Subject: Wheel drive for our ball-balancing robots

We run ball-balancing guide robots in museums and airports, and we do our own repairs. Each robot stands on one ball, driven by three omni wheels, each with its own DC gearmotor. We need a new drive unit, wheel and gearmotor together: 300 a year, at about 700 euros each.

The wheel has to be 100 mm in diameter to suit the robot, and it carries 5 kg. The ball's rubber coat grips at up to 0.8. Our controller assumes that each wheel touches the ball in one plane, so the contact must not jump sideways as the wheel turns. Gaps in the rolling surface should stay under 2 mm.

At the wheel we need 2 Nm at 180 rpm for up to a minute at a time, and 6 Nm in short bursts. Free play at the wheel should be under 1.5 degrees. The supply is a two-wire 24 V H-bridge, limited to 8 A and planned for a 52 W motor, with a two-pole plug of 3.96 mm pitch. We need no brake or encoder.

The unit bolts to an 8 mm bracket with a 32 mm hole and four M5 screws on a 40 mm circle, put in from the wheel side. Behind the bracket there is a round space 60 mm across and 165 mm long, leads aside. The wheel may reach 40 mm ahead of the motor's mounting face. The whole unit may weigh 1.8 kg. It works in dry, dusty halls.

Whatever wears must be replaceable at our bench with hand tools, a small press and a soldering iron. The wheel must come off with the motor still on its bracket.

We understand that you have the usual choice of casting, moulding, printing, sheet metal, machining, gear cutting and heat treatment, in house or from suppliers.

# The design

**What the ball asks of the wheel**

Five kilograms press on the rim with 49 N. At a grip of 0.8 the ball passes 39 N of drive, which on a 50 mm radius is 2 Nm. That is where the loaded wheel slips. More than that comes only when the wheel is held fast, so I size gears, shaft and key for 6 Nm and the rollers for the slip. Together, 49 N and 39 N make 63 N across the output shaft.

**One row with small gaps**

Two staggered rows are the common omni wheel. The 40 mm ahead of the mounting face, less the 8 mm bracket and 3 mm of air, leaves 29 mm for both rows. Their contact lines would then lie about 14 mm apart, and the contact would jump that far. So it is one row.

In a row of equal rollers the supports stand between the roller ends. A 4 mm support with 1 mm clear on each side leaves a 6 mm gap, three times the limit. I therefore alternate six large rollers, 22 mm across and 24 long, with six slim ones, 13 across and 26 long. The slim ends reach into the hollow ends of the large rollers. Every profile is an arc of the 50 mm wheel radius. The rollers cover 29 of every 30 degrees, which leaves just over 1 mm of gap with the slim roller's rounded nose.

The price is a lip only 0.44 mm thick at the large roller's mouth. That leaves no room for a rubber cover, so the rollers are aluminium 7075 without a cover. Ring grooves 0.03 mm deep lie across the drive force, for the ball's coat to bed into.

**Holding rollers from both ends**

A one-piece spider would save pieces, but each large roller is held from both ends and could not be put in. The wheel is split into six Y-shaped sectors, each a 2.5 mm spoke between two 1.75 mm plates. The slim roller's axle lies in notches of the spoke, and the plates trap it. Two neighbouring arms plug square tangs into a disc inside the large roller, which closes the rim into a ring.

The worst case for the slim axle is contact at the roller's end, when load and drive force together put about 59 N on one tip. At 3.45 mm from the bearing's middle, on a section modulus of 2.6 mm³, that is 78 MPa, which is low beside the 190 MPa that stainless 303 bears at least before it yields. The drive force runs along the roller: 39 N is 0.22 of a 693 bearing's static 180 N. At the roller's end part of the load joins it, and the 51 N are 0.28, just over the quarter usually allowed for small bearings. That limit is missed: these rollers need bearings with 51 / 0.25 = 204 N of static rating, or a thrust face beside them.

**25:1 on the wheel's own axis**

A motor set crosswise does not fit a 60 mm round space, so everything is coaxial. Direct drive would need some 18 times the torque of the rotor that I choose below. At 4,500 rpm the ratio is 25.

With a pair of spur gears, 6 Nm on a 15 mm radius puts 400 N on one mesh. Planetary gears share the load among three. One stage of 25:1 with a 12-tooth sun needs a 288-tooth ring, 202 mm across at module 0.7. Two stages of 5:1 need 48 teeth and share one ring.

With a tenth lost in the stage, the second sun carries 1.3 Nm, or 103 N a tooth. Over 8 mm at module 0.7 that is a unit load of 18 MPa, or some 80 MPa at the tooth's root, where case-hardened steel stands about 300 in reversed bending. Each planet pin takes 6 / (3 × 0.0107) = 187 N, or 4.7 MPa on its 5 × 8 mm bronze bush. The second carrier is the head of the output shaft.

**A motor for two wires**

The H-bridge has two outputs, so the motor is brushed. With 0.042 Nm/A, 4,500 rpm takes 19.8 V and leaves 4.2 V for winding and brushes. Less about 0.012 Nm of friction, it gives 0.11 Nm at 2.9 A, which is 52 W. Through 25:1 at an assumed 80 percent that is 2.2 Nm at the wheel. At 8 A, 0.32 × 25 × 0.8 = 6.4 Nm.

Each side of the steel can returns half of a pole's 0.55 mWb. Through a 4 mm wall 46.4 mm long that is 1.5 T before leakage. The 2 mm left at the end registers would double it, so the bore narrows between them.

**Wheel, bracket and a hex key**

The output bearings' centres are 10 mm apart, the nearer one 23.5 mm behind the wheel's plane. The 63 N becomes 211 N at the front bearing and 148 N at the rear. A 6902 carries roughly ten times that. At 6 Nm the key puts 1,000 N on 8 × 1.5 mm of the hub, 83 MPa where 7075-T6 yields above 400.

The bracket's screws go in from the wheel side, so the gearmotor is mounted first and the wheel follows. Rollers and bracket leave a 3 mm slot, and the hub's set screws sit in line with it. A straight 2 mm key reaches them.

**Making 300 a year**

This volume pays for no moulds or dies, so the shafts, rollers and housings are turned and the sectors milled from sheet. The cost aim shapes the pieces. Front and rear plates are the same piece, and both stages share one planet and one tooth size. The lamination stack and commutator are bought.

The three end housings are aluminium 6061, about 0.2 kg. In steel they would add nearly 0.4 kg and break the mass limit. The ring is steel C45 for its teeth.

**Wiring, assembly and repair**

The leads are soldered to the brush holders in the open. Their grommet sits in the rear cap's skirt and slides into an open notch in the can, so the cap goes on fully wired. A cable tie behind the grommet takes any pull. Pins through the rear face hold the brushes back until the motor is shut.

The gearhead is filled from the rear, a stage at a time. In the wheel, three sectors are bolted to the hub one by one. The other three go home as a chain in one straight push, because the two large rollers that they enter are parallel.

For new brushes, two tie bolts free the cap with its leads. For a roller, the wheel comes off and half the rim is unbolted.

**Check against the brief**

- **Wheel:** 100 mm, one contact plane, gaps just over 1 mm: met.
- **5 kg:** slim axles and the output bearings hold by calculation. The 0.44 mm lips are the weak spot; they and the sectors' arms are to be calculated, then tested, as are the slim rollers' bearings under thrust, once changed, and the grip of metal on the ball. The large rollers' two bearings are centred only 5 mm apart, so contact at a roller's end puts (57 × 12 + 26 × 9.5) / 5 + 57 / 2 = 215 N on one of them; their life is to be tested too.
- **2 Nm at 180 rpm and 6 Nm:** 2.2 and 6.4 Nm calculated. Both rest on the 80 percent and are to be tested.
- **One minute at rated load:** 70 W in and 41 W out leave 28 W, about 3 K on average in 1.35 kg of motor. Winding and brushes make 4.2 V × 2.9 A = 12 W of it, which warms the 78 g of copper by 24 K at most, where class F wire stands 155 °C: met by calculation. Held all day in still air, 28 W from 0.025 m² of skin at 10 W/m²K would mean over 100 K, which is too hot. Temperature over a working day is to be tested. An overheated winding can smoke or burn in a public hall, and a cut-out in the motor alone would let the robot fall. The limit therefore belongs in the robot's controller and must be set there before release; the buyer has yet to agree. For each motor the controller reads the current and adds up, second by second, its square less 1.5² = 2.25 A², never going below zero. At 500 A²s it parks the robot, then cuts the motor's current. A rated minute comes to (2.9² − 2.25) × 60 = 370 and passes; another full one can follow after (2 × 370 − 500) / 2.25 = 107 s at rest. A wheel held fast at 8 A reaches 500 in 8 s. At 4.2 V / 2.9 A = 1.45 Ω that warms the copper by 64 × 1.45 × 8 / 30 J/K = 25 K, or about a third more if it is already hot, and each second of parking at 8 A adds 3 to 4 K. At 1.5 A all day, winding, friction and gears lose 3 + 6 + 5 = 14 W, which is 56 K in still air. These settings, and the time that parking takes, are to be proved in the same test.
- **Play:** (0.06 + 0.05) / 10.7 is 0.6 degrees, and with a fifth of that from the first stage 0.7. This is on nominal sizes; to be tested.
- **Supply, power, plug and bracket:** 24 V at 2.9 A for 52 W at the motor's own shaft, two poles at 3.96 mm, a 31.95 mm pilot and four M5 threads on a 40 mm circle: met.
- **Room:** 53 mm across the grommet, 148 mm behind the mounting face, 33 mm ahead of it: met.
- **Mass:** I budgeted 1.45 kg, but the pieces add up to about 1.6 kg. That is inside 1.8 kg, to be confirmed on the scale.
- **Dust:** the bearings are shielded, but two 1.6 mm pin holes and the gaps beside the leads in the grommet stay open. The holes need plugs and the leads a seal, neither of them modelled yet. To be tested.
- **Repair:** the wheel comes off with the motor in place: met. Brushes, and rollers complete with their bearings, can be changed with the tools named, planets and armature only as complete spares. How the output bearings leave their shaft is still to be worked out. One roller costs half a rim's bolts, and the gearhead opens only off the bracket. Drawing the armature out may weaken the magnets, which is to be tested. Brush force falls from 1.2 N by 0.3 N per millimetre of wear, so brush life is short and to be tested.
- **Price:** not costed, so the 700 euros stay open until quotes for 300 a year are in. Shared pieces, one tooth size, bought motor parts and no moulds or dies serve it.

One more trade-off is the short bearing span: 0.01 mm of play there becomes 0.05 mm at the rim.

design.py (build123d, millimetres) builds the pieces and their assembly, and ends with product, the parts list, where each made piece names the folder of its shop programs. Its other words: bodies: what moves as one, the first standing still; joins: how the copies of a body hold; joints: a tree, each at 0 in the pose drawn; flexible: thin and springy; couples: gears, screws, belts and cables; cables: drawn only; order: each copy with the way it comes from, and how far; show: about six seconds of the product at work; stands: false if it is held, hung or bolted down; mounted: what a wall, door or bench holds; planet: wheels on a carrier; part_of: the larger machine; in_place: wound, tied or threaded where it sits; yearly: how many are made in a year; spec: the ratings, loads, sizes and flows of such a product; drives: what moves each axis; tools: tool points with their payload; tolerances: datums, sizes and fits that matter, by piece. Part 1 of 2:

FILE: design.py
"""Single-row 100 mm omni wheel for a ball-balancing robot, on a 50 mm planetary DC gearmotor."""
import math

from build123d import *


# Stations (_Z, _FRONT, _BACK) run along the axis from the wheel's middle plane toward the motor.

TILT = 8.5
AXIS_HEIGHT = 49.6
WHEEL_CLOCK = -100
MOTOR_CLOCK = 10
KEY_CLOCK = 155

# ---- Fits and edges
SEAT_PRESS = 0.01  # M7; shoulders and spacers locate the rollers' bearings both ways
JOURNAL_PRESS = 0.005  # k5
PRESS = 0.02  # pins in reamed holes
DRIVE_PRESS = 0.03  # sun gear and bushes
ARMATURE_PRESS = 0.022  # H7/r5; core and commutator, each on a ground seat about 15 long
PINION_PRESS = 0.014  # both faces ground, the bore to H6
DRIVE_BAND = "js5"  # on the drawn size of the rotor's three press seats and of the planet pins' spigots
SLIP, TURNED_SLIP = 0.01, 0.02  # on ground and on turned shafts
END_FLOAT = 0.1
PILOT_PLAY = 0.05
EDGE = 0.3
LEAD_IN = 0.5
DRILL_POINT = 118
PITCH = {2: 0.4, 2.5: 0.45, 3: 0.5, 4: 0.7, 5: 0.8}
CLEAR = {2: 2.2, 2.5: 2.9, 3: 3.4}

# ---- Ball bearings, shielded (ZZ) and greased for life: bore, outside, width
SLIM_BEARING = (3, 8, 4)  # 693; the 40 N of thrust at which the loaded wheel slips is 0.22 of its static 180 N
LARGE_BEARING = (12, 18, 4)  # 6701
OUTPUT_BEARING = (15, 28, 7)  # 6902
ROTOR_BEARING = (6, 19, 6)  # 626

# ---- Rim: every roller's profile is an arc of the wheel's circle
WHEEL_R = 50
PAIRS = 6
SECTOR = 360 / PAIRS
LARGE_D, LARGE_L = 22, 24
LARGE_AXIS = WHEEL_R - LARGE_D / 2
LARGE_MOUTH = 18.2
LARGE_RIB_D, LARGE_RIB_W = 16.6, 1  # shoulder between the bearings
LARGE_SEAT_Z = LARGE_RIB_W / 2 + LARGE_BEARING[2]
LARGE_GROOVES, SLIM_GROOVES = 37, 41
GROOVE_PITCH, GROOVE_R, GROOVE_DEPTH = 0.6, 1.2, 0.03
SLIM_D, SLIM_L = 13, 26
SLIM_AXIS = WHEEL_R - SLIM_D / 2
SLIM_NOSE_R = 0.3
SLIM_CORE = 6.8
SLIM_SEAT_Z = SLIM_L / 2 - SLIM_BEARING[2]

# ---- Roller supports
SLIM_SPACER = (3.1, 4.2, 0.7)  # bore, outside, width
AXLE_BODY_L = SLIM_L + 2 * SLIM_SPACER[2]
AXLE_WAIST_D, AXLE_TIP_L, AXLE_EDGE = 3.6, 1.5, 0.15
AXLE_WAIST_HALF = SLIM_SEAT_Z - END_FLOAT
LARGE_SPACER = (12.1, 13.6, 0.6)  # bore, outside, width
DISC_HALF = LARGE_SEAT_Z + LARGE_SPACER[2]
DISC_SQUARE, DISC_PILOT, DISC_MOUTH = 6.1, 6.2, 9

# ---- Sectors: a Y spoke between two plates, all three milled to thickness and outline, and dowelled through each tang
PLATE_T, SPOKE_T = 1.75, 2.5
STACK = 2 * PLATE_T + SPOKE_T
MILLED_PLAY = 0.05
SEAM = 0.1
BOSS_SEAT_R = 15
NOTCH_R, NOTCH_END = 26.2, 12.8
CORNER_R = 0.5
INSIDE_R = 0.9  # the cutter's corners
FORK = AXLE_BODY_L / 2 + MILLED_PLAY
PLATE_SADDLE, SPOKE_SADDLE, SADDLE_END = 35, 36.5, 38.4
PLATE_ARM, SPOKE_ARM = 8.1, 8.6  # half heights inside the large roller
ARM_END = DISC_HALF + END_FLOAT
SPOKE_TANG, PLATE_TANG, TANG_END = DISC_SQUARE - MILLED_PLAY, DISC_SQUARE - 2 * MILLED_PLAY, 0.5
TANG_DOWEL_D, TANG_DOWEL_L, TANG_DOWEL_AT = 2.5, 5, (LARGE_AXIS, 3)  # tight in the spoke, a slip fit in the plates
AXLE_TIP_D, AXLE_NOTCH_L = SPOKE_T - MILLED_PLAY, 2.2
ARM_SCREW_AT = (34.3, 8)
INNER_BOLTS, INNER_BOLT_R, OUTER_BOLT_R = 12, 19, 27
BOLT, INNER_BOLT_L, OUTER_BOLT_L = 3, 12, 10  # the outer bolts too end flush, so that they pass their nuts' nylon rings
ARM_SCREW, ARM_SCREW_L = 2, 8

# ---- Hub
BOSS_D, BOSS_Z = 29.8, 3.3
HUB_FLANGE_D, HUB_FLANGE_T = 45, 2  # behind the sectors
HUB_FLANGE_BACK = STACK / 2 + HUB_FLANGE_T
COLLAR_D, HUB_BACK = 25, 17
SHAFT_D = 12
KEY_W, KEY_L, KEY_Z = 4, 12, 9.5  # DIN 6885 A 4 x 4 x 12
KEY_FLOOR, KEYWAY_TOP = 3.5, 7.8  # DIN 6885, floor
SET_SCREW, SET_SCREW_L, SET_SCREW_Z = 4, 5, 12.5  # a straight key passes between the rollers and a bracket 8 thick

# ---- Housings
BODY_D = 50
PILOT_D, PILOT_Z, FACE_Z = 32, 20, 22
MOUNT, MOUNT_R, MOUNT_DEPTH = 5, 20, 8  # four M5 on a circle of 40
BAND_FRONT, BAND_BACK = 70.5, 80.5
SHEET_THIN = 0.5  # gaskets, thrust washers and brush holders
GASKET_GAP = 0.42  # each flange's nose bottoms in the ring with its gasket squeezed by a sixth
FLANGE_BACK = 35
RING_FRONT, RING_BACK = FLANGE_BACK + GASKET_GAP, BAND_FRONT - GASKET_GAP
CAN_BACK = 146
CAN_BORE, YOKE_BORE = 46, 42  # a register at each end; the 4 mm wall between them returns the magnets' flux at under 1.65 T
CAP_BACK, CAP_EDGE_R = 170, 1
REGISTER_D, SPIGOT_L = 36.5, 2
REGISTER_L = SPIGOT_L - GASKET_GAP
OUTPUT_RIB_D = 25
CASE_SCREW, CASE_SCREW_L, CASE_SCREW_R, CASE_SCREW_Z = 3, 50, 21, 26
TIE_BOLT, TIE_BOLT_L, TIE_R, TIE_Z, TIE_CLOCK = 3, 85, 19, 166.5, 135
TIE_HOLE, TIE_MOUTH = 3.2, 5  # the cap's close holes aim the bolts at the flange's countersinks
HEAD_BORE_D, CASE_THREAD_L, TIE_THREAD_L = 6, 6.5, 8.5
ROTOR_RIB_D, ROTOR_RELIEF_D, BAND_TAIL = 15, 32, 88
CAP_MOUTH, CAP_ROOM_D, CAP_LEDGE_Z, CAP_RECESS_D = 135, 43, 152, 32  # the cap's skirt carries the grommet
YOKE_GAP = 0.3  # the can bears on its ends, not on the steps in its bore
YOKE_FRONT, YOKE_BACK = BAND_TAIL + YOKE_GAP, CAP_MOUTH - YOKE_GAP
GASKET_D, GASKET_BORE = 49.6, 36.8
GROMMET_Z, GROMMET_HOLE, GROMMET_BORE, GROMMET_D = 140, 7.5, 5.6, 10
GROMMET_PROUD, GROMMET_INNER_D = 1.5, 9  # inner flange
STRAP_W, STRAP_T, STRAP_HEAD = 1.8, 0.9, 3  # cable tie behind the grommet, which takes a pull on the leads
LABEL_T = 0.1
GEAR_LABEL = (40.5, 15.5, -74, 75)  # station, width, start angle, arc
MOTOR_LABEL = (128, 15, -60, 40)

# ---- Brush timing: four pins in the motor flange set the magnets, one dowel ties the can to that flange and one the cap to the can
DOWEL_D, DOWEL_L, DOWEL_CLOCK, DOWEL_SUNK, DOWEL_ROOM = 2.5, 6, 180, 0.2, 0.5
FLANGE_DOWEL_Z, CAP_DOWEL_Z, DOWEL_NOTCH_W, CAP_NOTCH_L = 83, 138, 2.6, 4.5
DOWEL_NOTCH_Z = FLANGE_DOWEL_Z + DOWEL_ROOM  # the can seats on the flange's shoulder, clear of the dowel
MAGNET_PIN_SUNK, MAGNET_PIN_HOLE_L, MAGNET_PLAY = 3.5, 4.5, 0.1

# ---- Gearing: two stages of 1 + 48 / 12 = 5, so 25 : 1
MODULE, PRESSURE_ANGLE, SHIFT, BACKLASH = 0.7, 20, 0.3, 0.03
SUN_TEETH, PLANET_TEETH, RING_TEETH, PLANETS = 12, 18, 48, 3
STAGE = 1 + RING_TEETH / SUN_TEETH
PLANET_AXIS = 10.7
SUN_TIP_D = MODULE * (SUN_TEETH + 2 + 2 * SHIFT)
PLANET_TIP_D = MODULE * (PLANET_TEETH + 2)
TOOTH_DEPTH = 2.25 * MODULE
RING_BORE, RING_ROOT_D = 32.8, 35.8
GEAR_W, GEAR_FLOAT, TOOTH_LEAD = 8, 0.2, 0.7
PIN_D, PIN_PLAY, BUSH_D = 5, 0.05, 7  # the play comes off the pin's journal
PIN_COLLAR_D, PIN_COLLAR_L, PIN_SPIGOT_L = 7, 1, 4.8
CARRIER_D, CARRIER_T, REAM_RUNOUT = 31, 5, 1
GREASE_BORE = CARRIER_D + 1
SUN_SPIGOT_D, PINION_BORE = 6.5, 3
THRUST_D, THRUST_BORE = 32.5, 11
JOURNAL_BACK = FLANGE_BACK + SPIGOT_L
OUTPUT_COLLAR_D, OUTPUT_COLLAR_L = 18, 1.7
OUTPUT_HEAD_Z = JOURNAL_BACK + OUTPUT_COLLAR_L
SECOND_PLANET_Z = OUTPUT_HEAD_Z + CARRIER_T + PIN_COLLAR_L + GEAR_FLOAT
CARRIER_Z = SECOND_PLANET_Z + GEAR_W + GEAR_FLOAT + SHEET_THIN
FIRST_PLANET_Z = CARRIER_Z + CARRIER_T + PIN_COLLAR_L + GEAR_FLOAT
BAND_NOSE = BAND_FRONT - SPIGOT_L
SUN_W = CARRIER_Z - SECOND_PLANET_Z
PINION_Z = FIRST_PLANET_Z + 0.5  # out of the floating sun gear's reach
PINION_W = BAND_FRONT - PINION_Z
SHAFT_TIP = 1.5
CLIP_GROOVE_D, CLIP_GROOVE_W, CLIP_T, CLIP_D = 14.3, 1.1, 1, 19  # DIN 471 15 x 1

# ---- Motor: 24 V, 52 W, 0.11 Nm at 4500 rpm and 2.9 A; 0.55 mWb a pole and 12 coils of 20 turns give 0.042 Nm/A
ROTOR_D, ROTOR_COLLAR_D, ROTOR_COLLAR_L = 8, 11, 4
ROTOR_FRONT, ROTOR_BACK = BAND_FRONT + ROTOR_BEARING[2], 157  # the bearings' shoulders
ROTOR_EDGE, CENTRE_D, CENTRE_ANGLE = 0.2, 2.5, 60
CORE_D, CORE_BORE, CORE_Z, CORE_L, CORE_SEAT_L, SLOTS = 33, 9, 90, 40, 15, 12
SLOT_R, TOOTH_W, SLOT_MOUTH = (8.5, 15), 2.8, 1.6
COIL_HEAD_D, COIL_HEAD_L, COIL_HEAD_BORE = 30.4, 6, 12
COMMUTATOR_D, COMMUTATOR_L, RISER_D, RISER_L = 16, 15.5, 19, 3
COMMUTATOR_Z = CORE_Z + CORE_L + COIL_HEAD_L
MAGNET_BORE, MAGNET_L, MAGNET_ARC, BOND = 34, 44, 120, 0.05
WAVE_GAP, WAVE_FREE, WAVE_T, WAVE_D = 1, 1.7, 0.2, (15.5, 18.5)
CAP_RELIEF_L = 1.5

# ---- Brush gear: the brushes stand on the poles' centre line, square to the tie bolts
BRUSH_PLATE_D, BRUSH_PLATE_BORE, BRUSH_PLATE_T = 42.5, 18, 2
BRUSH_PLATE_Z = CAP_LEDGE_Z - BRUSH_PLATE_T
PLATE_SCREW, PLATE_SCREW_L, PLATE_SCREW_R, PLATE_SCREW_CLOCK = 2.5, 6, 18.6, 30  # the angle counts from a tie bolt
PLATE_THREAD_L = 4.7
TIE_NOTCH_W = 4
BRUSH_W, BRUSH_H, BRUSH_L, BRUSH_PLAY = 5, 5, 7, 0.2
HOLD_BACK_D, HOLD_BACK_R, HOLD_BACK = 1.6, 13, 1  # a 1.5 pin through cap, plate and brush keeps the brush 1 clear of the commutator
HOLDER_FROM, HOLDER_TO, HOLDER_W, HOLDER_BEND_R = 9.3, 18.6, 18, 0.4
HOLDER_TAB_W, HOLDER_TAB_H, HOLDER_TAB_AT = 3, 5.6, 19.5
SPRING_SEAT_W, SPRING_SEAT_H = 6, 4.4
SHUNT_SLOT_W, SHUNT_SLOT_END, SHUNT_AT = 1.2, 16, 14
RIVET_D, RIVET_HOLE, RIVET_AT = 2, 2.2, (5.7, 12.3)
SOLDER_AT = (8.2, 10.2)
SPRING_WIRE, SPRING_D, SPRING_COILS, SPRING_FREE = 0.35, 4.8, 5, 8.5  # the square channel guides the coil on all four sides
SPRING_FROM = COMMUTATOR_D / 2 + BRUSH_L
SPRING_L = HOLDER_TAB_AT - SPRING_FROM

# ---- Leads
LEAD_D, SHUNT_D = 2.6, 0.8
PLUG_SIZE, PLUG_PITCH, PLUG_AT, PLUG_HEADING = (13, 8, 6), 3.96, (-42, 66), 140  # JST VH

BOTTOM = (Align.CENTER, Align.CENTER, Align.MIN)


# ======== Features
def boss(d, z0, z1, mode=Mode.ADD):
    with Locations((0, 0, z0)):
        Cylinder(d / 2, z1 - z0, align=BOTTOM, mode=mode)


def bore(d, z0, z1):
    boss(d, z0, z1, Mode.SUBTRACT)


def rims(builder, *places):
    """The round edges about the axis at each (diameter, station)."""
    return [e for e in builder.edges().filter_by(GeomType.CIRCLE) for d, z in places
            if abs(e.radius - d / 2) < 1e-3 and (e.arc_center - Vector(0, 0, z)).length < 1e-3]


def drill_depth(size, thread):
    return thread + 3 * PITCH[size]


def tapped(size, thread, z, way):
    """A blind thread from the face at z, with the tap drill's hole beyond it."""
    core, deep = (size - PITCH[size]) / 2, drill_depth(size, thread)
    with Locations(Plane((0, 0, z), x_dir=(1, 0, 0), z_dir=(0, 0, way))):
        bore(size, 0, thread)
        bore(2 * core, thread, deep)
        with Locations((0, 0, deep)):
            Cone(core, 0, core / math.tan(math.radians(DRILL_POINT / 2)), align=BOTTOM, mode=Mode.SUBTRACT)


def countersink(d, mouth, z, way):
    """A 90 degree lead-in to a hole of d, from the face at z."""
    with Locations(Plane((0, 0, z), x_dir=(1, 0, 0), z_dir=(0, 0, way))):
        Cone(mouth / 2, d / 2, (mouth - d) / 2, align=BOTTOM, mode=Mode.SUBTRACT)


def crown(d, z):
    """A roller's radius at z from its middle."""
    return math.sqrt(WHEEL_R**2 - z**2) - (WHEEL_R - d / 2)


def groove_stations(count):
    return [(k - (count - 1) / 2) * GROOVE_PITCH for k in range(count)]


def barrel(d, length, grooves):
    """Half a roller's section, with its ring grooves."""
    half, end = length / 2, crown(d, length / 2)
    with BuildSketch() as section:
        with BuildLine():
            Polyline((end, -half), (0, -half), (0, half), (end, half))
            ThreePointArc((end, half), (d / 2, 0), (end, -half))
        make_face()
        with Locations([(crown(d, z) + GROOVE_R - GROOVE_DEPTH, z) for z in groove_stations(grooves)]):
            Circle(GROOVE_R, mode=Mode.SUBTRACT)
    return section.sketch


def polar(r, angle):
    return r * math.cos(math.radians(angle)), r * math.sin(math.radians(angle))


def beside(r, s):
    """A point of a sector, given from the large roller next to it: r from the wheel's axis, s from the roller's middle."""
    c, n = polar(1, SECTOR / 2)
    return r * c + s * n, r * n - s * c


def inner_bolt_places():
    return [polar(INNER_BOLT_R, way * 180 / INNER_BOLTS) for way in (-1, 1)]


def sector(saddle, arm, tang_w, dowel_hole):
    """The Y outline, with its stem along x."""
    c, n = polar(1, SECTOR / 2)
    top, seam = LARGE_AXIS + arm, SEAM / 2
    notch = lambda s: beside(NOTCH_R + WHEEL_R - math.sqrt(WHEEL_R**2 - s**2), s)
    flip = lambda p: (p[0], -p[1])
    foot = beside(math.sqrt(BOSS_SEAT_R**2 - seam**2), seam)
    low, high = LARGE_AXIS - tang_w / 2, LARGE_AXIS + tang_w / 2
    below, above = ([beside(r - INSIDE_R, ARM_END), beside(r, ARM_END + INSIDE_R), beside(r + INSIDE_R, ARM_END)]
                    for r in (low - INSIDE_R, high + INSIDE_R))  # reliefs at the tang's root
    under = [notch(NOTCH_END), beside(LARGE_AXIS - arm, NOTCH_END), beside(LARGE_AXIS - arm, ARM_END), below[0]]
    tang = [below[2], beside(low, TANG_END + LEAD_IN), beside(low + LEAD_IN, TANG_END),
            beside(high - LEAD_IN, TANG_END), beside(high, TANG_END + LEAD_IN), above[0]]
    over = [above[2], beside(top, ARM_END), beside(top, (top * n - FORK) / c), (SADDLE_END, FORK)]
    with BuildSketch() as outline:
        with BuildLine():
            ThreePointArc(flip(foot), (BOSS_SEAT_R, 0), foot)
            ThreePointArc(flip(over[-1]), (saddle, 0), over[-1])
            for side in (lambda p: p, flip):
                Line(side(foot), side(notch(seam)))
                ThreePointArc(side(notch(seam)), side(notch(NOTCH_END / 2)), side(notch(NOTCH_END)))
                for points in (under, tang, over):
                    Polyline([side(p) for p in points])
                for points in (below, above):
                    ThreePointArc(*(side(p) for p in points))
        make_face()
        for corners, radius in (([*under[:2], over[3]], INSIDE_R), ([under[2], *over[1:3]], CORNER_R)):
            fillet([v for v in outline.vertices() if any(math.dist((v.X, abs(v.Y)), p) < 1e-3 for p in corners)], radius)
        for place, d in ((ARM_SCREW_AT, CLEAR[ARM_SCREW]), (TANG_DOWEL_AT, dowel_hole)):
            with Locations(beside(*place), flip(beside(*place))):
                Circle(d / 2, mode=Mode.SUBTRACT)
        with Locations((OUTER_BOLT_R, 0), *inner_bolt_places()):
            Circle(CLEAR[BOLT] / 2, mode=Mode.SUBTRACT)
    return outline.sketch


def flank(teeth, shift, thinning, root_r, tip_r):
    """(radius, angle from the tooth's middle) along an involute flank."""
    pressure = math.radians(PRESSURE_ANGLE)
    pitch_r = MODULE * teeth / 2
    base_r = pitch_r * math.cos(pressure)
    half = (MODULE * (math.pi / 2 + 2 * shift * math.tan(pressure)) - thinning) / (2 * pitch_r) + math.tan(pressure) - pressure
    first, last = (math.sqrt(max(r / base_r, 1) ** 2 - 1) for r in (root_r, tip_r))
    rolls = [first + (last - first) * k / 4 for k in range(5)]
    return [(base_r * math.hypot(1, t), math.degrees(half - t + math.atan(t))) for t in rolls]


def gear(teeth, shift, thinning, root_d, tip_d, start=0):
    """A spur gear's outline, with a tooth at the start angle."""
    side, step = flank(teeth, shift, thinning, root_d / 2, tip_d / 2), 360 / teeth
    foot = side[0][1]
    with BuildSketch() as outline:
        with BuildLine():
            for middle in (start + k * step for k in range(teeth)):
                for way in (-1, 1):
                    points = [polar(r, middle + way * a) for r, a in side]
                    ThreePointArc(points[0], points[3], points[4])
                    if side[0][0] > root_d / 2 + 1e-3:
                        Line(polar(root_d / 2, middle + way * foot), points[0])
                ThreePointArc(*(polar(tip_d / 2, middle + way * side[-1][1]) for way in (-1, 0, 1)))
                ThreePointArc(*(polar(root_d / 2, middle + a) for a in (foot, step / 2, step - foot)))
        make_face()
    return outline.sketch


def sun_teeth():
    return gear(SUN_TEETH, SHIFT, BACKLASH, SUN_TIP_D - 2 * TOOTH_DEPTH, SUN_TIP_D)


def ring_gaps():
    return gear(RING_TEETH, SHIFT, -BACKLASH, RING_BORE, RING_ROOT_D, 180 / RING_TEETH)


def tooth_lead(tip_d, z, way):
    """The corner that comes off the teeth's ends at z, so that they slide into mesh."""
    inner, outer = tip_d / 2 - TOOTH_LEAD, tip_d / 2 + TOOTH_LEAD
    with BuildSketch(Plane.XZ) as section:
        with BuildLine():
            Polyline((inner, z), (outer, z), (outer, z + 2 * way * TOOTH_LEAD), close=True)
        make_face()
    return section.sketch


def arc_band(inner_r, outer_r, length, z=0):
    with BuildSketch(Plane.XZ) as section:
        with Locations((inner_r, z)):
            Rectangle(outer_r - inner_r, length, align=(Align.MIN, Align.MIN))
    return section.sketch


def hexagon(across, z=0):
    with BuildSketch(Plane.XY.offset(z)) as outline:
        RegularPolygon(across / 2, 6, major_radius=False)
    return outline.sketch


# ======== Wheel
def make_large_roller():
    half, seat = LARGE_L / 2, LARGE_BEARING[1] - SEAT_PRESS
    with BuildPart() as roller:
        with BuildSketch(Plane.XZ):
            add(barrel(LARGE_D, LARGE_L, LARGE_GROOVES))
        revolve(axis=Axis.Z)
        bore(LARGE_RIB_D, -half, half)
        for way in (1, -1):
            with Locations(Plane((0, 0, 0), x_dir=(1, 0, 0), z_dir=(0, 0, way))):
                bore(seat, LARGE_RIB_W / 2, half)
                bore(LARGE_MOUTH, LARGE_SEAT_Z + LEAD_IN, half)
                with Locations((0, 0, LARGE_SEAT_Z)):
                    Cone(seat / 2, LARGE_MOUTH / 2, LEAD_IN, align=BOTTOM, mode=Mode.SUBTRACT)
    return roller.part


def make_slim_roller():
    half, seat, end_d = SLIM_L / 2, SLIM_BEARING[1] - SEAT_PRESS, 2 * crown(SLIM_D, SLIM_L / 2)
    with BuildPart() as roller:
        with BuildSketch(Plane.XZ):
            add(barrel(SLIM_D, SLIM_L, SLIM_GROOVES))
        revolve(axis=Axis.Z)
        fillet(rims(roller, (end_d, -half), (end_d, half)), SLIM_NOSE_R)
        bore(SLIM_CORE, -half, half)
        bore(seat, -half, -SLIM_SEAT_Z)
        bore(seat, SLIM_SEAT_Z, half)
        chamfer(rims(roller, (seat, -half), (seat, half)), EDGE)
    return roller.part


def make_slim_axle():
    half, d = AXLE_BODY_L / 2, SLIM_BEARING[0] - TURNED_SLIP
    tip = half + AXLE_TIP_L
    with BuildPart() as axle:
        boss(AXLE_WAIST_D, -AXLE_WAIST_HALF, AXLE_WAIST_HALF)
        boss(d, -half, half)
        boss(AXLE_TIP_D, -tip, tip)
        chamfer(rims(axle, (d, -half), (d, half), (AXLE_TIP_D, -tip), (AXLE_TIP_D, tip)), AXLE_EDGE)
    return axle.part


def washer(inside, outside, width):
    with BuildPart() as ring:
        boss(outside, 0, width)
        bore(inside, 0, width)
    return ring.part


def make_slim_spacer():
    return washer(*SLIM_SPACER)


def make_large_spacer():
    return washer(*LARGE_SPACER)


def make_connecting_disc():
    d = LARGE_BEARING[0] - TURNED_SLIP
    with BuildPart() as disc:
        boss(d, -DISC_HALF, DISC_HALF)
        boss(LARGE_SPACER[1], -DISC_HALF, -LARGE_SEAT_Z)
        chamfer(rims(disc, (d, DISC_HALF)), EDGE)
        bore(DISC_PILOT, -DISC_HALF, DISC_HALF)
        for way in (1, -1):
            countersink(DISC_PILOT, DISC_MOUTH, -way * DISC_HALF, way)
        Box(DISC_SQUARE, DISC_SQUARE, 2 * DISC_HALF, mode=Mode.SUBTRACT)
    return disc.part


def make_sector_plate():
    with BuildPart() as plate:
        extrude(sector(PLATE_SADDLE, PLATE_ARM, PLATE_TANG, TANG_DOWEL_D + TURNED_SLIP), PLATE_T, dir=(0, 0, 1))
    return plate.part


def make_spoke():
    with BuildPart() as spoke:
        extrude(sector(SPOKE_SADDLE, SPOKE_ARM, SPOKE_TANG, TANG_DOWEL_D - PRESS), SPOKE_T, dir=(0, 0, 1))
        with BuildSketch(), Locations((SLIM_AXIS, 0)):
            RectangleRounded(AXLE_TIP_D + MILLED_PLAY, 2 * (FORK + AXLE_NOTCH_L), INSIDE_R)
        extrude(amount=SPOKE_T, mode=Mode.SUBTRACT)
    return spoke.part


def make_hub():
    """The boss centres the sectors, and the bolts draw them onto the flange's face."""
    face = STACK / 2
    with BuildPart() as hub:
        boss(BOSS_D, -BOSS_Z, face)
        boss(HUB_FLANGE_D, face, HUB_FLANGE_BACK)
        boss(COLLAR_D, HUB_FLANGE_BACK, HUB_BACK)
        bore(SHAFT_D, -BOSS_Z, HUB_BACK)  # 12 H7
        chamfer(rims(hub, (HUB_FLANGE_D, face)), LEAD_IN)
        chamfer(rims(hub, (BOSS_D, -BOSS_Z), (HUB_FLANGE_D, HUB_FLANGE_BACK), (COLLAR_D, HUB_BACK), (SHAFT_D, -BOSS_Z),
                     (SHAFT_D, HUB_BACK)), EDGE)
        with Locations((0, 0, -BOSS_Z)):
            Box(KEYWAY_TOP, KEY_W, BOSS_Z + HUB_BACK, align=(Align.MIN, Align.CENTER, Align.MIN), mode=Mode.SUBTRACT)
        with PolarLocations(INNER_BOLT_R, INNER_BOLTS):
            bore(CLEAR[BOLT], face, HUB_FLANGE_BACK)
        with Locations(Plane((0, 0, SET_SCREW_Z), z_dir=(1, 0, 0)), Plane((0, 0, SET_SCREW_Z), z_dir=(0, 1, 0))):
            bore(SET_SCREW, KEY_FLOOR, COLLAR_D / 2)
    return hub.part


# ======== Gearhead
def key_outline():
    with BuildSketch(Plane((KEY_FLOOR, 0, KEY_Z), x_dir=(0, 0, 1), z_dir=(1, 0, 0))) as outline:
        SlotOverall(KEY_L, KEY_W)
    return outline.sketch


def make_output_shaft():
    nose, journal, head_back = SHAFT_D - SLIP, OUTPUT_BEARING[0] + JOURNAL_PRESS, OUTPUT_HEAD_Z + CARRIER_T
    with BuildPart() as shaft:
        boss(nose, SHAFT_TIP, HUB_BACK)  # 12 h6
        boss(journal, HUB_BACK, JOURNAL_BACK)
        boss(OUTPUT_COLLAR_D, JOURNAL_BACK, OUTPUT_HEAD_Z)
        boss(CARRIER_D, OUTPUT_HEAD_Z, head_back)
        chamfer(rims(shaft, (nose, SHAFT_TIP), (journal, HUB_BACK), (CARRIER_D, OUTPUT_HEAD_Z), (CARRIER_D, head_back)), LEAD_IN)
        revolve(arc_band(CLIP_GROOVE_D / 2, journal, CLIP_GROOVE_W, PILOT_Z - CLIP_GROOVE_W), Axis.Z, mode=Mode.SUBTRACT)
        extrude(key_outline(), KEY_W, mode=Mode.SUBTRACT)
        pin_holes(OUTPUT_HEAD_Z)
    return shaft.part


def pin_holes(z):
    with PolarLocations(PLANET_AXIS, PLANETS):
        bore(PIN_D, z - REAM_RUNOUT, z + CARRIER_T)  # 5 H7
        countersink(PIN_D, PIN_D + 2 * EDGE, z + CARRIER_T, -1)


def make_planet_pin():
    """Pressed into the carrier up to its collar, which is also the planet's thrust face."""
    spigot, journal, tip = PIN_D + PRESS, PIN_D - PIN_PLAY, PIN_COLLAR_L + GEAR_W
    with BuildPart() as pin:
        boss(spigot, -PIN_SPIGOT_L, 0)
        boss(PIN_COLLAR_D, 0, PIN_COLLAR_L)
        boss(journal, PIN_COLLAR_L, tip)
        chamfer(rims(pin, (spigot, -PIN_SPIGOT_L)), EDGE)
        chamfer(rims(pin, (journal, tip)), LEAD_IN)
    return pin.part


def make_carrier():
    with BuildPart() as carrier:
        boss(CARRIER_D, 0, CARRIER_T)
        bore(SUN_SPIGOT_D - DRIVE_PRESS, 0, CARRIER_T)
        chamfer(rims(carrier, (CARRIER_D, 0), (CARRIER_D, CARRIER_T), (SUN_SPIGOT_D - DRIVE_PRESS, 0)), EDGE)
        pin_holes(0)
    return carrier.part


def make_sun():
    with BuildPart() as sun:
        extrude(sun_teeth(), SUN_W, dir=(0, 0, 1))
        revolve(tooth_lead(SUN_TIP_D, 0, 1), Axis.Z, mode=Mode.SUBTRACT)
        boss(SUN_SPIGOT_D, SUN_W, SUN_W + CARRIER_T)
        chamfer(rims(sun, (SUN_SPIGOT_D, SUN_W + CARRIER_T)), LEAD_IN)
    return sun.part


def make_pinion():
    with BuildPart() as pinion:
        extrude(sun_teeth(), PINION_W, dir=(0, 0, 1))
        revolve(tooth_lead(SUN_TIP_D, 0, 1), Axis.Z, mode=Mode.SUBTRACT)
        bore(PINION_BORE, 0, PINION_W)
        chamfer(rims(pinion, (PINION_BORE, PINION_W)), EDGE)
    return pinion.part


def make_planet():
    with BuildPart() as planet:
        extrude(gear(PLANET_TEETH, 0, BACKLASH, PLANET_TIP_D - 2 * TOOTH_DEPTH, PLANET_TIP_D), GEAR_W, dir=(0, 0, 1))
        for z, way in ((0, 1), (GEAR_W, -1)):
            revolve(tooth_lead(PLANET_TIP_D, z, way), Axis.Z, mode=Mode.SUBTRACT)
        bore(BUSH_D, 0, GEAR_W)  # 7 H7
        chamfer(rims(planet, (BUSH_D, 0), (BUSH_D, GEAR_W)), EDGE)
    return planet.part


def make_thrust_washer():
    return washer(THRUST_BORE, THRUST_D, SHEET_THIN)


def make_gasket():
    with BuildPart() as gasket:
        boss(GASKET_D, 0, SHEET_THIN)
        bore(GASKET_BORE, 0, SHEET_THIN)
        with PolarLocations(CASE_SCREW_R, 4):
            bore(CLEAR[CASE_SCREW], 0, SHEET_THIN)
    return gasket.part


def make_front_flange():
    seat, spigot, width = OUTPUT_BEARING[1], REGISTER_D - PILOT_PLAY, OUTPUT_BEARING[2]
    with BuildPart() as flange:
        boss(PILOT_D - PILOT_PLAY, PILOT_Z, FACE_Z)
        boss(BODY_D, FACE_Z, FLANGE_BACK)
        boss(spigot, FLANGE_BACK, JOURNAL_BACK)
        bore(OUTPUT_RIB_D, PILOT_Z, JOURNAL_BACK)
        bore(seat, PILOT_Z, PILOT_Z + width)
        bore(seat, JOURNAL_BACK - width, JOURNAL_BACK)
        chamfer(rims(flange, (PILOT_D - PILOT_PLAY, PILOT_Z), (BODY_D, FACE_Z), (spigot, JOURNAL_BACK),
                     (seat, PILOT_Z), (seat, JOURNAL_BACK)), EDGE)
        with PolarLocations(CASE_SCREW_R, 4):
            bore(CLEAR[CASE_SCREW], FACE_Z, FLANGE_BACK)
            bore(HEAD_BORE_D, FACE_Z, CASE_SCREW_Z)
        with PolarLocations(MOUNT_R, 4, 45):
            tapped(MOUNT, MOUNT_DEPTH, FACE_Z, 1)
    return flange.part


def make_ring_housing():
    with BuildPart() as ring:
        boss(BODY_D, RING_FRONT, RING_BACK)
        extrude(Pos(0, 0, RING_FRONT) * ring_gaps(), RING_BACK - RING_FRONT, dir=(0, 0, 1), mode=Mode.SUBTRACT)
        bore(REGISTER_D, RING_FRONT, RING_FRONT + REGISTER_L)
        bore(REGISTER_D, RING_BACK - REGISTER_L, RING_BACK)
        for z, way in ((RING_FRONT + REGISTER_L, 1), (RING_BACK - REGISTER_L, -1)):
            countersink(RING_BORE - 2 * TOOTH_LEAD, RING_BORE + 2 * TOOTH_LEAD, z, way)
        chamfer(rims(ring, (REGISTER_D, RING_FRONT), (REGISTER_D, RING_BACK)), EDGE)
        with PolarLocations(CASE_SCREW_R, 4):
            bore(CLEAR[CASE_SCREW], RING_FRONT, RING_BACK)
    return ring.part


# ======== Motor
def radial_plane(z, clock):
    return Plane((0, 0, z), x_dir=(0, 0, 1), z_dir=(*polar(1, clock), 0))


def magnet_pin_places():
    """Beside both edges of each magnet, on the tie bolts' circle."""
    off = (180 - MAGNET_ARC) / 2 - math.degrees(math.asin((DOWEL_D / 2 + MAGNET_PLAY) / TIE_R))
    return [polar(TIE_R, TIE_CLOCK + half + way * off) for half in (0, 180) for way in (-1, 1)]


def make_motor_flange():
    """The magnets stand on the end of the can's spigot."""
    nose, spigot, seat = REGISTER_D - PILOT_PLAY, CAN_BORE - PILOT_PLAY, ROTOR_BEARING[1]
    with BuildPart() as flange:
        boss(nose, BAND_NOSE, BAND_FRONT)
        boss(BODY_D, BAND_FRONT, BAND_BACK)
        boss(spigot, BAND_BACK, BAND_TAIL)
        bore(ROTOR_RIB_D, BAND_NOSE, BAND_FRONT)
        bore(seat, BAND_FRONT, ROTOR_FRONT)
        bore(ROTOR_RELIEF_D, ROTOR_FRONT, BAND_TAIL)
        chamfer(rims(flange, (nose, BAND_NOSE), (spigot, BAND_TAIL), (seat, ROTOR_FRONT)), EDGE)
        with PolarLocations(CASE_SCREW_R, 4):
            tapped(CASE_SCREW, CASE_THREAD_L, BAND_FRONT, 1)
        with PolarLocations(TIE_R, 2, TIE_CLOCK):
            tapped(TIE_BOLT, TIE_THREAD_L, BAND_TAIL, -1)
            countersink(TIE_BOLT, TIE_MOUTH, BAND_TAIL, -1)
        with Locations(magnet_pin_places()):
            bore(DOWEL_D - PRESS, BAND_TAIL - MAGNET_PIN_HOLE_L, BAND_TAIL)
            countersink(DOWEL_D - PRESS, DOWEL_D + 2 * EDGE, BAND_TAIL, -1)
        with Locations(radial_plane(FLANGE_DOWEL_Z, DOWEL_CLOCK)):
            bore(DOWEL_D - PRESS, BODY_D / 2 - DOWEL_SUNK - DOWEL_L - DOWEL_ROOM, BODY_D / 2)
    return flange.part


def make_can():
    """Open notches at its ends slide over the flange's dowel and the grommet's neck."""
    with BuildPart() as can:
        boss(BODY_D, BAND_BACK, CAN_BACK)
        bore(YOKE_BORE, BAND_BACK, CAN_BACK)
        bore(CAN_BORE, BAND_BACK, YOKE_FRONT)
        bore(CAN_BORE, YOKE_BACK, CAN_BACK)
        chamfer(rims(can, (CAN_BORE, BAND_BACK), (CAN_BORE, CAN_BACK), (BODY_D, CAN_BACK)), EDGE)
        chamfer(rims(can, (YOKE_BORE, YOKE_BACK)), LEAD_IN)
        for z, clock, width, end in ((DOWEL_NOTCH_Z, DOWEL_CLOCK, DOWEL_NOTCH_W, BAND_BACK), (GROMMET_Z, 0, GROMMET_HOLE, CAN_BACK)):
            with BuildSketch(radial_plane(end, clock)):
                SlotCenterToCenter(2 * abs(end - z), width)
            extrude(amount=BODY_D, mode=Mode.SUBTRACT)
        with Locations(radial_plane(CAP_DOWEL_Z, DOWEL_CLOCK)):
            bore(DOWEL_D - PRESS, 0, BODY_D)
    return can.part


def make_rear_cap():
    spigot, seat = CAN_BORE - PILOT_PLAY, ROTOR_BEARING[1]
    floor = ROTOR_BACK + ROTOR_BEARING[2] + WAVE_GAP
    with BuildPart() as cap:
        boss(spigot, CAP_MOUTH, CAN_BACK)
        boss(BODY_D, CAN_BACK, CAP_BACK)
        bore(CAP_ROOM_D, CAP_MOUTH, CAP_LEDGE_Z)
        bore(CAP_RECESS_D, CAP_LEDGE_Z, ROTOR_BACK)
        bore(seat, ROTOR_BACK, floor)
        bore(ROTOR_RIB_D, floor, floor + CAP_RELIEF_L)
        chamfer(rims(cap, (spigot, CAP_MOUTH), (seat, ROTOR_BACK)), EDGE)
        fillet(rims(cap, (BODY_D, CAP_BACK)), CAP_EDGE_R)
        with PolarLocations(TIE_R, 2, TIE_CLOCK):
            bore(TIE_HOLE, CAP_LEDGE_Z, CAP_BACK)
            bore(HEAD_BORE_D, TIE_Z, CAP_BACK)
        with PolarLocations(HOLD_BACK_R, 2, TIE_CLOCK + 90):
            bore(HOLD_BACK_D, ROTOR_BACK, CAP_BACK)
        with PolarLocations(PLATE_SCREW_R, 2, TIE_CLOCK + PLATE_SCREW_CLOCK):
            tapped(PLATE_SCREW, PLATE_THREAD_L, CAP_LEDGE_Z, 1)
        with Locations(radial_plane(GROMMET_Z, 0)):
            bore(GROMMET_HOLE, 0, BODY_D)
        with Locations(radial_plane(CAP_MOUTH, DOWEL_CLOCK)):
            Box(CAP_NOTCH_L, DOWEL_NOTCH_W, BODY_D, align=(Align.MIN, Align.CENTER, Align.MIN), mode=Mode.SUBTRACT)
    return cap.part


def rotor_steps():
    """(diameter, from, to, lead-in) from the collar toward the pinion, and from the collar toward the tail."""
    collar, seat_end, commutator_end = CORE_Z - ROTOR_COLLAR_L, CORE_Z + CORE_SEAT_L, COMMUTATOR_Z + COMMUTATOR_L
    front = [(ROTOR_D, collar, ROTOR_FRONT, EDGE),
             (ROTOR_BEARING[0] + JOURNAL_PRESS, ROTOR_FRONT, BAND_FRONT, EDGE),
             (PINION_BORE + PINION_PRESS, BAND_FRONT, PINION_Z, EDGE)]
    rear = [(CORE_BORE + ARMATURE_PRESS, CORE_Z, seat_end, 0),
            (CORE_BORE - TURNED_SLIP, seat_end, COMMUTATOR_Z, ROTOR_EDGE),
            (ROTOR_D + ARMATURE_PRESS, COMMUTATOR_Z, commutator_end, 0),
            (ROTOR_D - TURNED_SLIP, commutator_end, ROTOR_BACK, EDGE),
            (ROTOR_BEARING[0] - SLIP, ROTOR_BACK, ROTOR_BACK + ROTOR_BEARING[2], EDGE)]
    return front, rear


def make_rotor_shaft():
    """The core slides on until its last 15 mm and stops on the collar; the commutator stops on the next step."""
    front, rear = rotor_steps()
    with BuildPart() as shaft:
        boss(ROTOR_COLLAR_D, CORE_Z - ROTOR_COLLAR_L, CORE_Z)
        for d, start, end, lead in front + rear:
            boss(d, min(start, end), max(start, end))
            if lead:
                chamfer(rims(shaft, (d, end)), lead)
        with Locations((0, 0, ROTOR_BACK + ROTOR_BEARING[2])):
            Cone(0, CENTRE_D / 2, CENTRE_D / 2 / math.tan(math.radians(CENTRE_ANGLE / 2)),
                 align=(Align.CENTER, Align.CENTER, Align.MAX), mode=Mode.SUBTRACT)
    return shaft.part


def rivet_places():
    return [(i * RIVET_AT[0], j * RIVET_AT[1]) for j in (1, -1) for i in (1, -1)]


def make_brush_plate():
    """The tie bolts pass on x, and the holders stand on y."""
    with BuildPart() as plate:
        with BuildSketch():
            Circle(BRUSH_PLATE_D / 2)
            Circle(BRUSH_PLATE_BORE / 2, mode=Mode.SUBTRACT)
            with PolarLocations(TIE_R + TIE_NOTCH_W / 2, 2):
                SlotCenterToCenter(TIE_NOTCH_W, TIE_NOTCH_W, mode=Mode.SUBTRACT)
            with PolarLocations(PLATE_SCREW_R, 2, PLATE_SCREW_CLOCK):
                Circle(CLEAR[PLATE_SCREW] / 2, mode=Mode.SUBTRACT)
            with Locations(rivet_places()):
                Circle(RIVET_HOLE / 2, mode=Mode.SUBTRACT)
            with PolarLocations(HOLD_BACK_R, 2, 90):
                Circle(HOLD_BACK_D / 2, mode=Mode.SUBTRACT)
        extrude(amount=BRUSH_PLATE_T)
    return plate.part


def make_brush_holder():
    """A hat section that stands on z = 0 and runs out along y; a T-shaped tab closes its back and seats the whole end coil."""
    t, r = SHEET_THIN, HOLDER_BEND_R
    wall, roof = (BRUSH_W + BRUSH_PLAY + t) / 2, BRUSH_H + BRUSH_PLAY + t / 2
    with BuildPart() as holder:
        with BuildSketch(Plane.XZ.offset(-HOLDER_FROM)):
            with BuildLine():
                FilletPolyline((-HOLDER_W / 2, t / 2), (-wall, t / 2), (-wall, roof), (wall, roof), (wall, t / 2),
                               (HOLDER_W / 2, t / 2), radius=r + t / 2)
            trace(line_width=t)
        extrude(amount=HOLDER_TO - HOLDER_FROM, dir=(0, 1, 0))
        with BuildSketch(Plane.YZ):
            with BuildLine():
                FilletPolyline((HOLDER_TO, roof), (HOLDER_TAB_AT + t / 2, roof),
                               (HOLDER_TAB_AT + t / 2, roof + t / 2 - HOLDER_TAB_H), radius=r + t / 2)
            trace(line_width=t)
        extrude(amount=HOLDER_TAB_W / 2, both=True)
        with Locations((0, HOLDER_TAB_AT, roof + t / 2 - HOLDER_TAB_H)):
            Box(SPRING_SEAT_W, t, SPRING_SEAT_H, align=(Align.CENTER, Align.MIN, Align.MIN))
        with BuildSketch(Plane.XY.offset(roof)):
            SlotOverall(2 * SHUNT_SLOT_END, SHUNT_SLOT_W, rotation=90)
        extrude(amount=t, both=True, mode=Mode.SUBTRACT)
        with Locations(rivet_places()[:2]):
            bore(RIVET_HOLE, 0, t)
    return holder.part


def make_brush_spring():
    return washer(SPRING_D - 2 * SPRING_WIRE, SPRING_D, SPRING_L)


# ======== Bought parts
def bearing_ring(size, outer):
    d, outside, width = size
    land = d + 0.32 * (outside - d)
    seat = outside if outer else d
    with BuildPart() as ring:
        boss(outside if outer else land, 0, width)
        bore(land + 0.4 if outer else d, 0, width)
        chamfer(rims(ring, (seat, 0), (seat, width)), min(width / 20, EDGE))
    return ring.part


def socket_screw(d, length):
    head, key = {2: (3.8, 1.5), 3: (5.5, 2.5)}[d]
    with BuildPart() as screw:
        boss(d, -length, 0)
        boss(head, 0, d)
        chamfer(rims(screw, (d, -length), (head, d)), d / 10)
        extrude(hexagon(key, d), -0.55 * d, mode=Mode.SUBTRACT)
    return screw.part


def button_screw(length):
    """ISO 7380 M3; the low head keeps 2 clear of the heads of the bracket's screws."""
    head, height = 5.7, 1.65
    with BuildPart() as screw:
        boss(BOLT, -length, 0)
        boss(head, 0, height)
        fillet(rims(screw, (head, height)), 1.4)
        chamfer(rims(screw, (BOLT, -length)), BOLT / 10)
        extrude(hexagon(2, height), -1.05, mode=Mode.SUBTRACT)
    return screw.part


def make_plate_screw():
    with BuildPart() as screw:
        boss(PLATE_SCREW, -PLATE_SCREW_L, 0)
        boss(5, 0, 2.1)
        fillet(rims(screw, (5, 2.1)), 1.1)
        with PolarLocations(0, 2, 0, 180), Locations((0, 0, 2.1)):
            Box(2.6, 0.6, 2.4, mode=Mode.SUBTRACT)
    return screw.part


def make_set_screw():
    with BuildPart() as screw:
        boss(SET_SCREW, -SET_SCREW_L, 0)
        chamfer(rims(screw, (SET_SCREW, -SET_SCREW_L)), 0.45)
        extrude(hexagon(2), -2, mode=Mode.SUBTRACT)
    return screw.part


def hex_nut(d, across, height, collar=0):
    with BuildPart() as nut:
        boss(1.16 * across, 0, height)
        chamfer(nut.edges().filter_by(GeomType.CIRCLE), 0.075 * across)
        extrude(hexagon(across), height, mode=Mode.INTERSECT)
        if collar:
            boss(0.95 * across, height, height + collar)
            fillet(rims(nut, (0.95 * across, height + collar)), 0.6)
        bore(d, 0, height + collar)
    return nut.part


def dowel(d, length):
    with BuildPart() as pin:
        boss(d, 0, length)
        chamfer(pin.edges().filter_by(GeomType.CIRCLE), d / 10)
    return pin.part


def make_planet_bush():
    """ISO 2795; the bore is drawn as the press's sizing mandrel leaves it."""
    with BuildPart() as bush:
        boss(BUSH_D + DRIVE_PRESS, 0, GEAR_W)  # 7 s7
        bore(PIN_D, 0, GEAR_W)  # 5 H7 once pressed in
        chamfer(bush.edges().filter_by(GeomType.CIRCLE), EDGE)
    return bush.part


def make_grease():
    """One stage's fill, drawn where it gathers: in the ring's teeth round the carrier."""
    with BuildPart() as grease:
        extrude(ring_gaps(), CARRIER_T, dir=(0, 0, 1))
        bore(GREASE_BORE, 0, CARRIER_T)
    return grease.part


def make_key():
    with BuildPart() as key:
        extrude(key_outline(), KEY_W)
    return key.part


def make_circlip():
    with BuildPart() as clip:
        revolve(arc_band(CLIP_GROOVE_D / 2, CLIP_D / 2, CLIP_T), Axis.Z, 340)
        with PolarLocations((CLIP_GROOVE_D + CLIP_D) / 4, 2, -30, 80):
            bore(1.2, 0, CLIP_T)
    return clip.part


def make_rivet():
    grip = SHEET_THIN + BRUSH_PLATE_T
    with BuildPart() as rivet:
        boss(3.5, -grip - 1.2, 1.2)
        fillet(rivet.edges().filter_by(GeomType.CIRCLE), 1.1)
        revolve(arc_band(RIVET_D / 2, RIVET_D, grip, -grip), Axis.Z, mode=Mode.SUBTRACT)
    return rivet.part


def armature_slots():
    with BuildSketch() as slots:
        Circle(SLOT_R[1])
        Circle(SLOT_R[0], mode=Mode.SUBTRACT)
        with PolarLocations(CORE_D / 4, SLOTS):
            Rectangle(CORE_D / 2, TOOTH_W, mode=Mode.SUBTRACT)
    return slots.sketch


def make_armature_core():
    with BuildPart() as core:
        boss(CORE_D, 0, CORE_L)
        bore(CORE_BORE, 0, CORE_L)
        extrude(armature_slots(), CORE_L, mode=Mode.SUBTRACT)
        with PolarLocations(SLOT_R[1], SLOTS, 180 / SLOTS):
            Box(2 * TOOTH_W, SLOT_MOUTH, CORE_L, align=BOTTOM, mode=Mode.SUBTRACT)
    return core.part


def make_winding():
    with BuildPart() as winding:
        for z in (-COIL_HEAD_L, CORE_L):
            revolve(arc_band(COIL_HEAD_BORE / 2, COIL_HEAD_D / 2, COIL_HEAD_L, z), Axis.Z)
        fillet(rims(winding, (COIL_HEAD_D, -COIL_HEAD_L), (COIL_HEAD_D, CORE_L + COIL_HEAD_L)), 5)
        extrude(armature_slots(), CORE_L)
    return winding.part


def make_commutator():
    with BuildPart() as commutator:
        boss(COMMUTATOR_D, 0, COMMUTATOR_L)
        boss(RISER_D, 0, RISER_L)
        bore(ROTOR_D, 0, COMMUTATOR_L)
        chamfer(rims(commutator, (COMMUTATOR_D, COMMUTATOR_L)), LEAD_IN)
        with PolarLocations(RISER_D / 2, SLOTS):
            Box(RISER_D - COMMUTATOR_D + 1.6, 0.4, COMMUTATOR_L, align=BOTTOM, mode=Mode.SUBTRACT)
    return commutator.part


def make_magnet():
    with BuildPart() as magnet:
        revolve(arc_band(MAGNET_BORE / 2, YOKE_BORE / 2 - BOND, MAGNET_L), Axis.Z, MAGNET_ARC)
    return magnet.part


def make_brush():
    with BuildPart() as brush:
        Box(BRUSH_W, SPRING_FROM, BRUSH_H, align=(Align.CENTER, Align.MIN, Align.MIN))
        chamfer(brush.edges().filter_by(Axis.Y), EDGE)
        bore(COMMUTATOR_D, 0, BRUSH_H)
        with Locations((0, HOLD_BACK_R - HOLD_BACK)):
            bore(HOLD_BACK_D, 0, BRUSH_H)
    return brush.part


def make_wave_washer():
    """Three waves, drawn at their free height."""
    rise = (WAVE_FREE - WAVE_T) / 2
    with BuildPart() as spring:
        for wave in range(6):
            for angle in range(60 * wave, 60 * wave + 61, 15):
                middle = (*polar(sum(WAVE_D) / 4, angle), rise * math.cos(math.radians(3 * angle)))
                with BuildSketch(Plane(middle, x_dir=(0, 0, 1), z_dir=(*polar(1, angle + 90), 0))):
                    Rectangle(WAVE_T, (WAVE_D[1] - WAVE_D[0]) / 2)
            loft()
    return spring.part


def make_grommet():
    """Its groove takes the cap's skirt and the can's wall."""
    outer, inner = BODY_D / 2, CAP_ROOM_D / 2
    with BuildPart() as wall:
        revolve(arc_band(inner, outer, 2 * GROMMET_D, -GROMMET_D), Axis.Z)
        with Locations(Plane.YZ):
            bore(GROMMET_HOLE, 0, BODY_D)
    with BuildPart() as grommet:
        with Locations(Plane.YZ):
            boss(GROMMET_INNER_D, inner - GROMMET_PROUD, outer)
            boss(GROMMET_D, (inner + outer) / 2, outer + GROMMET_PROUD)
            fillet(grommet.edges().filter_by(GeomType.CIRCLE).sort_by(Axis.X)[-1], 1)
            bore(GROMMET_BORE, 0, BODY_D)
        add(wall.part, mode=Mode.SUBTRACT)
    return grommet.part


def make_cable_tie():
    """Drawn tight round both leads, which run along x."""
    with BuildPart() as strap:
        with BuildSketch(Plane.YZ):
            SlotOverall(2 * (LEAD_D + STRAP_T), LEAD_D + 2 * STRAP_T)
            SlotOverall(2 * LEAD_D, LEAD_D, mode=Mode.SUBTRACT)
        extrude(amount=-STRAP_W)
        with Locations((0, 0, -LEAD_D / 2 - STRAP_T / 2)):
            Box(STRAP_HEAD, STRAP_HEAD, STRAP_HEAD, align=(Align.MAX, Align.CENTER, Align.MAX))
    return strap.part


def label(width, arc):
    with BuildPart() as film:
        revolve(arc_band(BODY_D / 2, BODY_D / 2 + LABEL_T, width), Axis.Z, arc)
        fillet([e for e in film.edges().filter_by(GeomType.LINE) if e.length < 2 * LABEL_T], 1.5)
    return film.part


def make_plug():
    length, width, height = PLUG_SIZE
    with BuildPart() as plug:
        Box(length, width, height, align=(Align.MIN, Align.CENTER, Align.MIN))
        with Locations((length / 4, 0, height)):
            Box(3 * length / 4, 3, 1.5, align=(Align.MIN, Align.CENTER, Align.MIN))
        with Locations(Plane.YZ), Locations([(way * PLUG_PITCH / 2, height / 2) for way in (1, -1)]):
            bore(LEAD_D + 0.2, 0, 4)
            with Locations((0, 0, length)):
                Box(1.4, 1.4, length, mode=Mode.SUBTRACT)
    return plug.part


# ======== Places
POSE = Pos(0, 0, AXIS_HEIGHT) * Rot(-90 - TILT, 0, 0)
MOTOR = POSE * Rot(0, 0, MOTOR_CLOCK)

OUTPUT_TURN = KEY_CLOCK - MOTOR_CLOCK
OUTPUT, CARRIER, ROTOR = (MOTOR * Rot(0, 0, OUTPUT_TURN * STAGE**k) for k in range(3))
SECTORS = [POSE * Rot(0, 0, WHEEL_CLOCK + k * SECTOR) for k in range(PAIRS)]
SLIMS = [s * Pos(SLIM_AXIS, 0, 0) * Rot(-90, 0, 0) for s in SECTORS]
LARGES = [s * Rot(0, 0, SECTOR / 2) * Pos(LARGE_AXIS, 0, 0) * Rot(-90, 0, 0) for s in SECTORS]
OVER = Rot(180, 0, 0)


def up(z):
    return Pos(0, 0, z)


def around(frame, r, count, start=0):
    return [frame * Rot(0, 0, start + 360 * k / count) * Pos(r, 0, 0) for k in range(count)]


def meshed(turn):
    """How a planet stands on its pin when its carrier has turned so far."""
    return Rot(0, 0, 180 / PLANET_TEETH - turn * RING_TEETH / PLANET_TEETH)


FIRST_PINS, SECOND_PINS = around(CARRIER, PLANET_AXIS, PLANETS), around(OUTPUT, PLANET_AXIS, PLANETS)
PLANET_PLACES = [*(p * up(FIRST_PLANET_Z) * meshed(OUTPUT_TURN * STAGE) for p in FIRST_PINS),
                 *(p * up(SECOND_PLANET_Z) * meshed(OUTPUT_TURN) for p in SECOND_PINS)]
INNER_HOLES = [s * Pos(x, y, 0) for s in SECTORS for x, y in inner_bolt_places()]
OUTER_HOLES = [s * Pos(OUTER_BOLT_R, 0, 0) for s in SECTORS]
ARM_HOLES, TANG_HOLES = ([s * Pos(x, way * y, 0) for s in SECTORS for way in (1, -1)]
                         for x, y in (beside(*ARM_SCREW_AT), beside(*TANG_DOWEL_AT)))
SLIM_SEATS = [s * side * up(SLIM_SEAT_Z) for s in SLIMS for side in (Rot(), OVER)]
LARGE_SEATS = [s * side * up(LARGE_RIB_W / 2) for s in LARGES for side in (Rot(), OVER)]
OUTPUT_SEATS = [MOTOR * up(PILOT_Z), MOTOR * up(JOURNAL_BACK - OUTPUT_BEARING[2])]
ROTOR_SEATS = [MOTOR * up(ROTOR_FRONT - ROTOR_BEARING[2]), MOTOR * up(ROTOR_BACK)]
SET_SCREWS = [OUTPUT * Rot(0, 0, angle) * Pos(tip + SET_SCREW_L, 0, SET_SCREW_Z) * Rot(0, 90, 0)
              for angle, tip in ((0, KEY_FLOOR + KEY_W), (90, (SHAFT_D - SLIP) / 2))]
BRUSH_PLATE = MOTOR * Rot(0, 0, TIE_CLOCK) * up(BRUSH_PLATE_Z)
HOLDERS = [BRUSH_PLATE * Rot(0, 0, angle) * Rot(0, 180, 0) for angle in (180, 0)]
DOWELS = [MOTOR * radial_plane(z, DOWEL_CLOCK).location * up(BODY_D / 2 - DOWEL_SUNK - DOWEL_L) for z in (FLANGE_DOWEL_Z, CAP_DOWEL_Z)]
PLUG = Pos(*PLUG_AT, 0) * Rot(0, 0, PLUG_HEADING)

if __name__ == "__main__":
    large_roller, slim_roller, slim_axle = make_large_roller(), make_slim_roller(), make_slim_axle()
    slim_spacer, large_spacer, disc = make_slim_spacer(), make_large_spacer(), make_connecting_disc()
    plate, spoke, planet, pin = make_sector_plate(), make_spoke(), make_planet(), make_planet_pin()
    thrust_washer, magnet, set_screw, plate_screw = make_thrust_washer(), make_magnet(), make_set_screw(), make_plate_screw()
    holder, brush, spring, rivet = make_brush_holder(), make_brush(), make_brush_spring(), make_rivet()
    slim_inner, slim_outer, large_inner, large_outer, output_inner, output_outer, rotor_inner, rotor_outer = (
        bearing_ring(size, outer) for size in (SLIM_BEARING, LARGE_BEARING, OUTPUT_BEARING, ROTOR_BEARING) for outer in (False, True))
    hub_bolt, outer_bolt = button_screw(INNER_BOLT_L), button_screw(OUTER_BOLT_L)
    bush, gasket, grease = make_planet_bush(), make_gasket(), make_grease()
    motor_dowel, tang_dowel = dowel(DOWEL_D, DOWEL_L), dowel(TANG_DOWEL_D, TANG_DOWEL_L)
    arm_screw, case_screw = socket_screw(ARM_SCREW, ARM_SCREW_L), socket_screw(CASE_SCREW, CASE_SCREW_L)
    tie_bolt, lock_nut, arm_nut = socket_screw(TIE_BOLT, TIE_BOLT_L), hex_nut(BOLT, 5.5, 2.4, 1.6), hex_nut(ARM_SCREW, 4, 1.6)
    assembly = Compound(children=[
        MOTOR * make_motor_flange(),  # Motor flange-1
        *[p * motor_dowel for p in DOWELS],  # Can dowel
        *[MOTOR * Pos(x, y, BAND_TAIL - MAGNET_PIN_SUNK) * motor_dowel for x, y in magnet_pin_places()],  # Magnet pin
        MOTOR * make_can(),  # Can-1
        MOTOR * make_rear_cap(),  # Rear cap-1
        MOTOR * make_ring_housing(),  # Ring housing-1
        MOTOR * make_front_flange(),  # Front flange-1
        *[MOTOR * up(z + (GASKET_GAP - SHEET_THIN) / 2) * gasket for z in (RING_BACK, FLANGE_BACK)],  # Gasket
        *[MOTOR * up(z) * grease for z in (CARRIER_Z, OUTPUT_HEAD_Z)],  # Grease
        *[p * up(CASE_SCREW_Z) * OVER * case_screw for p in around(MOTOR, CASE_SCREW_R, 4)],  # Case screw
        *[p * up(TIE_Z) * tie_bolt for p in around(MOTOR, TIE_R, 2, TIE_CLOCK)],  # Tie bolt
        *[p * up(BAND_TAIL) * magnet for p in around(MOTOR, 0, 2, TIE_CLOCK + 90 - MAGNET_ARC / 2)],  # Magnet
        MOTOR * up(GROMMET_Z) * make_grommet(),  # Grommet-1
        MOTOR * Pos(CAP_ROOM_D / 2 - GROMMET_PROUD, 0, GROMMET_Z) * make_cable_tie(),  # Cable tie-1
        MOTOR * up(GEAR_LABEL[0]) * Rot(0, 0, GEAR_LABEL[2]) * label(GEAR_LABEL[1], GEAR_LABEL[3]),  # Gear label-1
        MOTOR * up(MOTOR_LABEL[0]) * Rot(0, 0, MOTOR_LABEL[2]) * label(MOTOR_LABEL[1], MOTOR_LABEL[3]),  # Motor label-1
        BRUSH_PLATE * make_brush_plate(),  # Brush plate-1
        *[p * holder for p in HOLDERS],  # Brush holder
        *[p * brush for p in HOLDERS],  # Brush
        *[p * Pos(0, SPRING_FROM, BRUSH_H / 2) * Rot(-90, 0, 0) * spring for p in HOLDERS],  # Brush spring
        *[p * Pos(x, y, SHEET_THIN) * rivet for p in HOLDERS for x, y in rivet_places()[:2]],  # Rivet
        *[p * OVER * plate_screw for p in around(BRUSH_PLATE, PLATE_SCREW_R, 2, PLATE_SCREW_CLOCK)],  # Plate screw
        ROTOR_SEATS[1] * up(ROTOR_BEARING[2] + WAVE_GAP / 2) * make_wave_washer(),  # Wave washer-1
